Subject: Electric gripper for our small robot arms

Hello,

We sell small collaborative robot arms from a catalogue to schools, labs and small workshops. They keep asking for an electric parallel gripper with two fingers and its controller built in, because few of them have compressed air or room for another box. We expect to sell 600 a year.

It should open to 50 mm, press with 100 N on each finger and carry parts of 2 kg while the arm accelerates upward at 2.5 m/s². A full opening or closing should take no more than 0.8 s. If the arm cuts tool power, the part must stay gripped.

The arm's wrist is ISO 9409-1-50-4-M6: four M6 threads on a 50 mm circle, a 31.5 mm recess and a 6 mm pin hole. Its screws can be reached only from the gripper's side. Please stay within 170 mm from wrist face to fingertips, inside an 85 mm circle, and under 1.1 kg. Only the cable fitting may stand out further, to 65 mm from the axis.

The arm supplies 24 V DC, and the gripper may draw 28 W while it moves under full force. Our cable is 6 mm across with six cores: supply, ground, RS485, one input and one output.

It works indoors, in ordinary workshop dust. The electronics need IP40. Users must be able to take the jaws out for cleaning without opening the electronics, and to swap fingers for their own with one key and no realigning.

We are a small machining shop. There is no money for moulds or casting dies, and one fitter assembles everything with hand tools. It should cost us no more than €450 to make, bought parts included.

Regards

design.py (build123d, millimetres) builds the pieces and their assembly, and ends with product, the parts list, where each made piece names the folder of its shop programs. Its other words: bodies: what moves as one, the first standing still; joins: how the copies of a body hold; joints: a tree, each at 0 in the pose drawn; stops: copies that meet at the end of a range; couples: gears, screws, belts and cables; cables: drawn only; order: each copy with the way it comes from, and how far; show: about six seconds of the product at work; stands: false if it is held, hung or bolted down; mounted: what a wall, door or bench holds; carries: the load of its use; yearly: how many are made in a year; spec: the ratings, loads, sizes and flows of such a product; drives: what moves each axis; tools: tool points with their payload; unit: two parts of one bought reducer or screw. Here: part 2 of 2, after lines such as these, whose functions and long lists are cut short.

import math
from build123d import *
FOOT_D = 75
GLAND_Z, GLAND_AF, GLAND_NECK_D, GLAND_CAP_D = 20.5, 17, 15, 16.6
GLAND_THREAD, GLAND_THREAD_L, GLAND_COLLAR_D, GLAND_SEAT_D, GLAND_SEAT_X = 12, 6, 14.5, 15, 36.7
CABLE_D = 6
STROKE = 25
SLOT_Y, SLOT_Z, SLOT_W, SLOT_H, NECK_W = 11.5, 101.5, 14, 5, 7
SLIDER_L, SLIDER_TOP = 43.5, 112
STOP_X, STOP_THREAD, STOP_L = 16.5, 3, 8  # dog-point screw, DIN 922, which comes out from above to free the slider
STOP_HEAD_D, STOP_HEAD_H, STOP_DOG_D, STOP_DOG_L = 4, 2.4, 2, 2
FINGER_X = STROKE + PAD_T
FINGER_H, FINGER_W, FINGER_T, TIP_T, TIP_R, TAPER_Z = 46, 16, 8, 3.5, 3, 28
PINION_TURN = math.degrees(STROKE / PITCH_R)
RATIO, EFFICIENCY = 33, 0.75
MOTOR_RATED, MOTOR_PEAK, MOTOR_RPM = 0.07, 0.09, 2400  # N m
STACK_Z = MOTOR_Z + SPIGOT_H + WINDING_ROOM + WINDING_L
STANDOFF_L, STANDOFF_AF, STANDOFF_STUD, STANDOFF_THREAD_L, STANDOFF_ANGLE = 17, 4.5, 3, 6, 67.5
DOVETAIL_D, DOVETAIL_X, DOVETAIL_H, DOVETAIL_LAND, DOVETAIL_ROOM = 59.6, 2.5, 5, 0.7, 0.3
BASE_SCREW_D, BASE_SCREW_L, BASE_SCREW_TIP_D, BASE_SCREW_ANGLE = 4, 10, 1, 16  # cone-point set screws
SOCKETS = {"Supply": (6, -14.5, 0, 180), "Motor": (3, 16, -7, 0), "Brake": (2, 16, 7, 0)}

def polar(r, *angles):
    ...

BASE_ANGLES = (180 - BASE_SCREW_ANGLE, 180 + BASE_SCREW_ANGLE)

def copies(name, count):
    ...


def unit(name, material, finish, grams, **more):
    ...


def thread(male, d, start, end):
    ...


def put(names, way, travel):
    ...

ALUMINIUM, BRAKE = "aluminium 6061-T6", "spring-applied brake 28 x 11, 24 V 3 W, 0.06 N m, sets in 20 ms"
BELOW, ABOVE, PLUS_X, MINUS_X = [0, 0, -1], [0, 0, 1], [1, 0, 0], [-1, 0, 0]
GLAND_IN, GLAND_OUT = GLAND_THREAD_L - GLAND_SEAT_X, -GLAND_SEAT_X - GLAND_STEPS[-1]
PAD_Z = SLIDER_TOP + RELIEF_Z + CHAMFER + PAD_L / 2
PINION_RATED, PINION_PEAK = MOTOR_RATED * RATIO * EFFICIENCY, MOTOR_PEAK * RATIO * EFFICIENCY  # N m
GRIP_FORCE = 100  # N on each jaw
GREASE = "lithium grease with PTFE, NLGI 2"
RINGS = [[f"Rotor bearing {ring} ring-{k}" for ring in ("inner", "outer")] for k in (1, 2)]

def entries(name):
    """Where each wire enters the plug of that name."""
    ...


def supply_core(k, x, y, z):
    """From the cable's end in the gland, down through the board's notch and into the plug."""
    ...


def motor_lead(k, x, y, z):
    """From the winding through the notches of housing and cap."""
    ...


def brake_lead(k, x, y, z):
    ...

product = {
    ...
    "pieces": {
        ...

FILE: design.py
        "Brake body": unit(BRAKE, "steel", "zinc steel", 36),
        "Brake disc": unit(BRAKE, "steel", "steel", 4),
        "Rotor bearing inner ring": {"bought": "BEARING 684"},
        "Rotor bearing outer ring": {"bought": "BEARING 684"},
        "Pinion bush": unit("wrapped plain bush ISO 3547 4 x 5.5 x 3, steel-backed, lined with bronze and PTFE", "steel", "steel", 0.25),
        "Wave washer": unit("wave spring washer 7 x 8.8, free height 0.9", "spring steel", "steel", 0.02),  # drawn flat at its fitted height
        "Encoder magnet": {"bought": "MAGNET 6x2.5"},  # magnetised across its diameter
        "Standoff": unit("hexagon standoff M2.5 x 17, male and female", "brass", "brass", 2.2,
                         threads=[thread(True, 2.5, [0, 0, 0], [0, 0, -STANDOFF_STUD]), thread(False, 2.5, [0, 0, STANDOFF_L], [0, 0, STANDOFF_L - STANDOFF_THREAD_L])]),
        "Stop pin": unit("slotted pan-head screw DIN 922 M3 x 8 with dog point, hardened", "steel", "blackened steel", 0.6,
                         threads=[thread(True, STOP_THREAD, [0, 0, 0], [0, 0, STOP_DOG_L - STOP_L])]),
        "Cable gland": unit("metal cable gland M12 x 1.5, 17 across flats, for cable 4 to 7", "brass", "chrome", 22,
                            threads=[thread(True, GLAND_THREAD, [0, 0, 0], [0, 0, -GLAND_THREAD_L])]),
        "Thermal pad": unit("self-adhesive thermal gap pad 10 x 10 x 3, 3 W/mK", "silicone", "grey rubber", 0.8),
        "Supply socket": unit("socket Molex Pico-Lock 504050-0691, 2.5 A", "PA6", "black plastic", 0.3),
        "Supply plug": unit("plug Molex Pico-Lock 504051-0601, 2.5 A", "PA6", "black plastic", 0.2),
        "Motor socket": unit("socket Molex Pico-Lock 504050-0391, 2.5 A", "PA6", "black plastic", 0.2),
        "Motor plug": unit("plug Molex Pico-Lock 504051-0301, 2.5 A", "PA6", "black plastic", 0.1),
        "Brake socket": unit("socket Molex Pico-Lock 504050-0291, 2.5 A", "PA6", "black plastic", 0.1),
        "Brake plug": unit("plug Molex Pico-Lock 504051-0201, 2.5 A", "PA6", "black plastic", 0.1),
        "Finger screw": {"bought": "ISO4762 M3x12", "finish": "stainless steel"},
        "Face screw": {"bought": "ISO10642 M3x6"},
        "Reducer screw": {"bought": "ISO4762 M3x8"},
        "Head screw": {"bought": "ISO4762 M3x12"},
        "Motor screw": {"bought": "ISO4762 M2.5x25"},
        "Brake screw": {"bought": "ISO4762 M2x16"},
        "Board screw": {"bought": "ISO4762 M2.5x5"},
        "Cover screw": {"bought": "ISO10642 M2.5x10"},
        "Base screw": unit("cone-point set screw ISO 4027 M4 x 10, with a locking patch", "steel", "blackened steel", 0.7,
                           threads=[thread(True, BASE_SCREW_D, [0, 0, BASE_SCREW_L - (BASE_SCREW_D - BASE_SCREW_TIP_D) / 2], [0, 0, 0])]),
        "Dowel": {"bought": "ISO2338 3x10"},
        "Foot dowel": {"bought": "ISO2338 3x6"},
        "Wrist pin": {"bought": "ISO2338 6x12"},
        "Finger dowel": unit("hollow dowel (centring sleeve) 5 h6 x 3.2 x 4, hardened", "steel", "steel", 0.35),
    },
    "bodies": {
        "frame": ["Guide head-1", "Housing-1", "Base plate-1"],
        "right jaw": ["Slider-1", "Finger-1", "Pad-1", "Finger screw-1", "Finger screw-2", "Finger dowel-1", "Finger dowel-2", "Stop pin-1"],
        "left jaw": ["Slider-2", "Finger-2", "Pad-2", "Finger screw-3", "Finger screw-4", "Finger dowel-3", "Finger dowel-4", "Stop pin-2"],
        "pinion": ["Pinion-1", "Reducer output-1"],
        "rotor": ["Rotor shaft-1", "Rotor-1", "Reducer sun-1", "Brake disc-1", "Magnet holder-1", "Encoder magnet-1", *copies("Rotor bearing inner ring", 2)],
    },
    "joins": [  # every screw but the base screws, and every standoff and stop pin, is set with medium threadlocker
        *[[f"Pad-{k}", f"Finger-{k}", "glue"] for k in (1, 2)],
        *[[f"Finger dowel-{k}", f"Slider-{(k + 1) // 2}", "press"] for k in (1, 2, 3, 4)],
        ["Dowel-1", "Guide head-1", "press"], ["Dowel-2", "Guide head-1", "press"], ["Foot dowel-1", "Housing-1", "press"],
        ["Wrist pin-1", "Base plate-1", "press"],
        ["Pinion-1", "Reducer output-1", "glue"],  # retaining compound; the flat drives
        ["Pinion bush-1", "Guide head-1", "press"],
        ["Stator-1", "Motor housing-1", "glue"],
        ["Rotor-1", "Rotor shaft-1", "glue"],
        ["Reducer sun-1", "Rotor shaft-1", "glue"],  # retaining compound; the flat drives
        *[[inner, "Rotor shaft-1", "press"] for inner, _ in RINGS],
        [RINGS[0][1], "Motor housing-1", "glue"],
        ["Thermal pad-1", "Bottom cover-1", "glue"],
        ["Magnet holder-1", "Rotor shaft-1", "glue"],
        ["Encoder magnet-1", "Magnet holder-1", "glue"],
        *[[f"{name} socket-1", "Controller board-1", "solder"] for name in SOCKETS],
        *[[f"{name} plug-1", f"{name} socket-1", "press"] for name in SOCKETS],
    ],
    "joints": [
        {"name": "grip", "type": "hinge", "on": "frame", "moves": "pinion", "at": [0, 0, SLOT_Z], "axis": BELOW, "range": [0, PINION_TURN]},
        {"name": "right jaw", "type": "slide", "on": "frame", "moves": "right jaw", "at": [FINGER_X / 2, -SLOT_Y, SLOT_Z + SLOT_H / 2], "axis": MINUS_X, "range": [0, STROKE]},
        {"name": "left jaw", "type": "slide", "on": "frame", "moves": "left jaw", "at": [-FINGER_X / 2, SLOT_Y, SLOT_Z + SLOT_H / 2], "axis": PLUS_X, "range": [0, STROKE]},
        {"name": "rotor", "type": "hinge", "on": "frame", "moves": "rotor", "at": [0, 0, STACK_Z], "axis": BELOW},
    ],
    "couples": [
        {"follows": "right jaw", "drive": "grip", "ratio": STROKE / PINION_TURN, "between": ["Slider-1", "Pinion-1"]},
        {"follows": "left jaw", "drive": "grip", "ratio": STROKE / PINION_TURN, "between": ["Slider-2", "Pinion-1"]},
        {"follows": "rotor", "drive": "grip", "ratio": RATIO, "between": ["Reducer sun-1", "Reducer output-1"], "unit": True},
    ],
    "stops": [{"joint": jaw, "at": at, "between": pair} for k, jaw in ((1, "right jaw"), (2, "left jaw"))
              for at, pair in ((0, [f"Stop pin-{k}", "Guide head-1"]), (STROKE, [f"Pad-{k}", f"Pad-{3 - k}"]))],
    "drives": [{"joint": "grip", "by": ["Stator-1", "Rotor-1"], "rated": round(PINION_RATED, 2), "peak": round(PINION_PEAK, 2), "speed": round(MOTOR_RPM * 6 / RATIO), "brake": True}],
    "tools": [{"on": "Pad-1", "at": [STROKE, 0, PAD_Z], "payload_kg": 2}],
    # Rails
    #   24 V, 2 A at most: from the robot's tool supply by the six-core cable, gland and supply plug, through a 2 A fuse and a polarity diode.
    #   Reservoir, 1120 uF: charged from the 24 V through 220 ohm, and backs it through a diode for 25 ms or more at rated torque.
    #   Brake supply, 24 V: through a diode of its own from the fuse, so that the reservoir cannot hold the brake open.
    #   3.3 V, 0.1 A: from the step-down converter on the controller board, for processor, bus transceiver and angle sensor.
    # Loads and inputs
    #   Motor, 1.1 A rated and 1.4 A peak: three-phase bridge of 2.5 A with a shunt in each leg, by the motor plug and three leads of 0.14 mm2.
    #   Brake, 0.125 A: low-side switch with an 18 V clamp for a quick drop, by the brake plug and two leads.
    #   Encoder: on the controller board, wired to the processor's timer.
    #   RS485, the optocoupled input and the short-proof output: the other four cores of the cable. None of them can feed a rail.
    # Grip: at the set force the brake is applied first, and only then is the motor's current taken off.
    # Stop: the robot's stop circuit cuts the 24 V. The brake drops at once and sets within 20 ms; until then the reservoir keeps the motor's
    #   torque, and the processor saves the turn count. Then the bridge is dead. Slackening a finger's two screws frees what is caught.
    "cables": [
        # The shielded cable runs on to the robot; it ends here at the gland's mouth
        {"d": CABLE_D, "finish": "black rubber", "through": [["frame", [GLAND_OUT, 0, GLAND_Z], PLUS_X], ["frame", [GLAND_IN, 0, GLAND_Z], PLUS_X]]},
        *[lead(k, *spot) for name, lead in (("Supply", supply_core), ("Motor", motor_lead), ("Brake", brake_lead))
          for k, spot in enumerate(entries(name))],
    ],
    "order": [
        {"put": ["Guide head-1"]},
        put("Pinion bush-1", BELOW, 25),  # pressed flush with a stepped mandrel
        put(["Dowel-1", "Dowel-2"], BELOW, 8),
        {**put("Slider-1", PLUS_X, 50), "grease": GREASE},  # pockets, slots and racks are filled with it
        {**put("Slider-2", MINUS_X, 50), "grease": GREASE},
        put(copies("Stop pin", 2), ABOVE, 14),
        {"group": "reducer", "steps": [{"put": ["Reducer case-1", "Reducer output-1"]}, put("Reducer plate-1", ABOVE, 16), put(copies("Face screw", 4), ABOVE, 8),
                                       {**put("Pinion-1", ABOVE, 12), "grease": GREASE}]},
        put("@reducer", BELOW, 30),
        put(copies("Reducer screw", 2), BELOW, 48),
        {"group": "rotor", "steps": [{"put": ["Rotor shaft-1"]}, put("Rotor-1", BELOW, 32), put(RINGS[0], ABOVE, 14), put(RINGS[1], BELOW, 20)]},
        {"group": "motor", "steps": [{"put": ["Motor housing-1"]}, put("Stator-1", BELOW, 18), put("@rotor", BELOW, 30),
                                     put("Wave washer-1", BELOW, 16), put("Motor cap-1", BELOW, 20), put("Reducer sun-1", ABOVE, 7)]},
        put("@motor", BELOW, 12),  # turned by the shaft's tail, until the sun finds the planets
        put(copies("Motor screw", 4), BELOW, 27),
        put(["Brake body-1", "Brake disc-1"], BELOW, 15),
        put(copies("Brake screw", 3), BELOW, 18),
        put("Magnet holder-1", BELOW, 6),
        put("Encoder magnet-1", BELOW, 4),
        put(copies("Standoff", 4), BELOW, 6),
        put("Housing-1", BELOW, 70),
        put(copies("Head screw", 4), BELOW, 88),
        put("Foot dowel-1", BELOW, 6),
        put("Cable gland-1", MINUS_X, 10),  # the cable comes with its plug, and is threaded outward, bare end first
        {"group": "board", "steps": [{"put": ["Controller board-1"]}, put([f"{name} socket-1" for name in SOCKETS], BELOW, 5)]},
        put("@board", BELOW, 14),  # the three plugs hang past its edge
        put(copies("Board screw", 2), BELOW, 14),
        *[{"put": [f"{name} plug-1"], "path": [[math.copysign(5, x), 0, 0], [0, 0, -12]]} for name, (_, x, _, _) in SOCKETS.items()],  # in the open foot
        {"group": "cover", "steps": [{"put": ["Bottom cover-1"]}, put("Thermal pad-1", ABOVE, 5)]},
        put("@cover", BELOW, 12),
        put(copies("Cover screw", 2), BELOW, 18),
        {"group": "base", "steps": [{"put": ["Base plate-1"]}, put("Wrist pin-1", BELOW, 10)]},
        {"put": ["@base"], "path": [[-DOVETAIL_X, 0, 0], [0, 0, -8]]},
        *[put(f"Base screw-{k}", [round(x, 4), round(y, 4), 0], 14) for k, (x, y) in enumerate(polar(1, *BASE_ANGLES), 1)],  # to 1 N m
        put(copies("Finger dowel", 4), ABOVE, 6),
        {"group": "right finger", "steps": [{"put": ["Finger-1"]}, put("Pad-1", MINUS_X, 10)]},
        {"group": "left finger", "steps": [{"put": ["Finger-2"]}, put("Pad-2", PLUS_X, 10)]},
        put("@right finger", ABOVE, 6),
        put("@left finger", ABOVE, 6),
        put(copies("Finger screw", 4), ABOVE, 45),
    ],
    "show": [
        {"move": {"grip": PINION_TURN}, "seconds": 1.2},
        {"move": {"grip": PINION_TURN}, "seconds": 0.6},
        {"move": {"grip": 0}, "seconds": 1},
        {"move": {"grip": 0.6 * PINION_TURN}, "seconds": 1},
        {"move": {"grip": 0.6 * PINION_TURN}, "seconds": 1},
        {"move": {"grip": 0}, "seconds": 1.2},
    ],
    "carries": [{"on": ["Finger-1", "Finger-2"], "newtons": 150}],
    "stands": False,
    "mounted": ["Base plate-1"],
    "spec": {
        "size": [None, FOOT_D, SLIDER_TOP + FINGER_H],
        "grams": 970,
        "mates": [["Base plate-1", "PCD 50"]],
        "volts": 24, "watts": 28, "ip": 40,
        # Both jaws press at once, and share the rated torque
        "work": [{"drive": "grip", "by": "motor", "out": jaw, "travel": STROKE, "newtons": GRIP_FORCE, "rated": round(1000 * PINION_RATED / 2)} for jaw in ("right jaw", "left jaw")],
        "loads": [{"on": "Pad-1", "newtons": GRIP_FORCE, "way": PLUS_X, "at": [STROKE, 0, PAD_Z]},
                  {"on": "Pad-2", "newtons": GRIP_FORCE, "way": MINUS_X, "at": [-STROKE, 0, PAD_Z]}],
    },
}
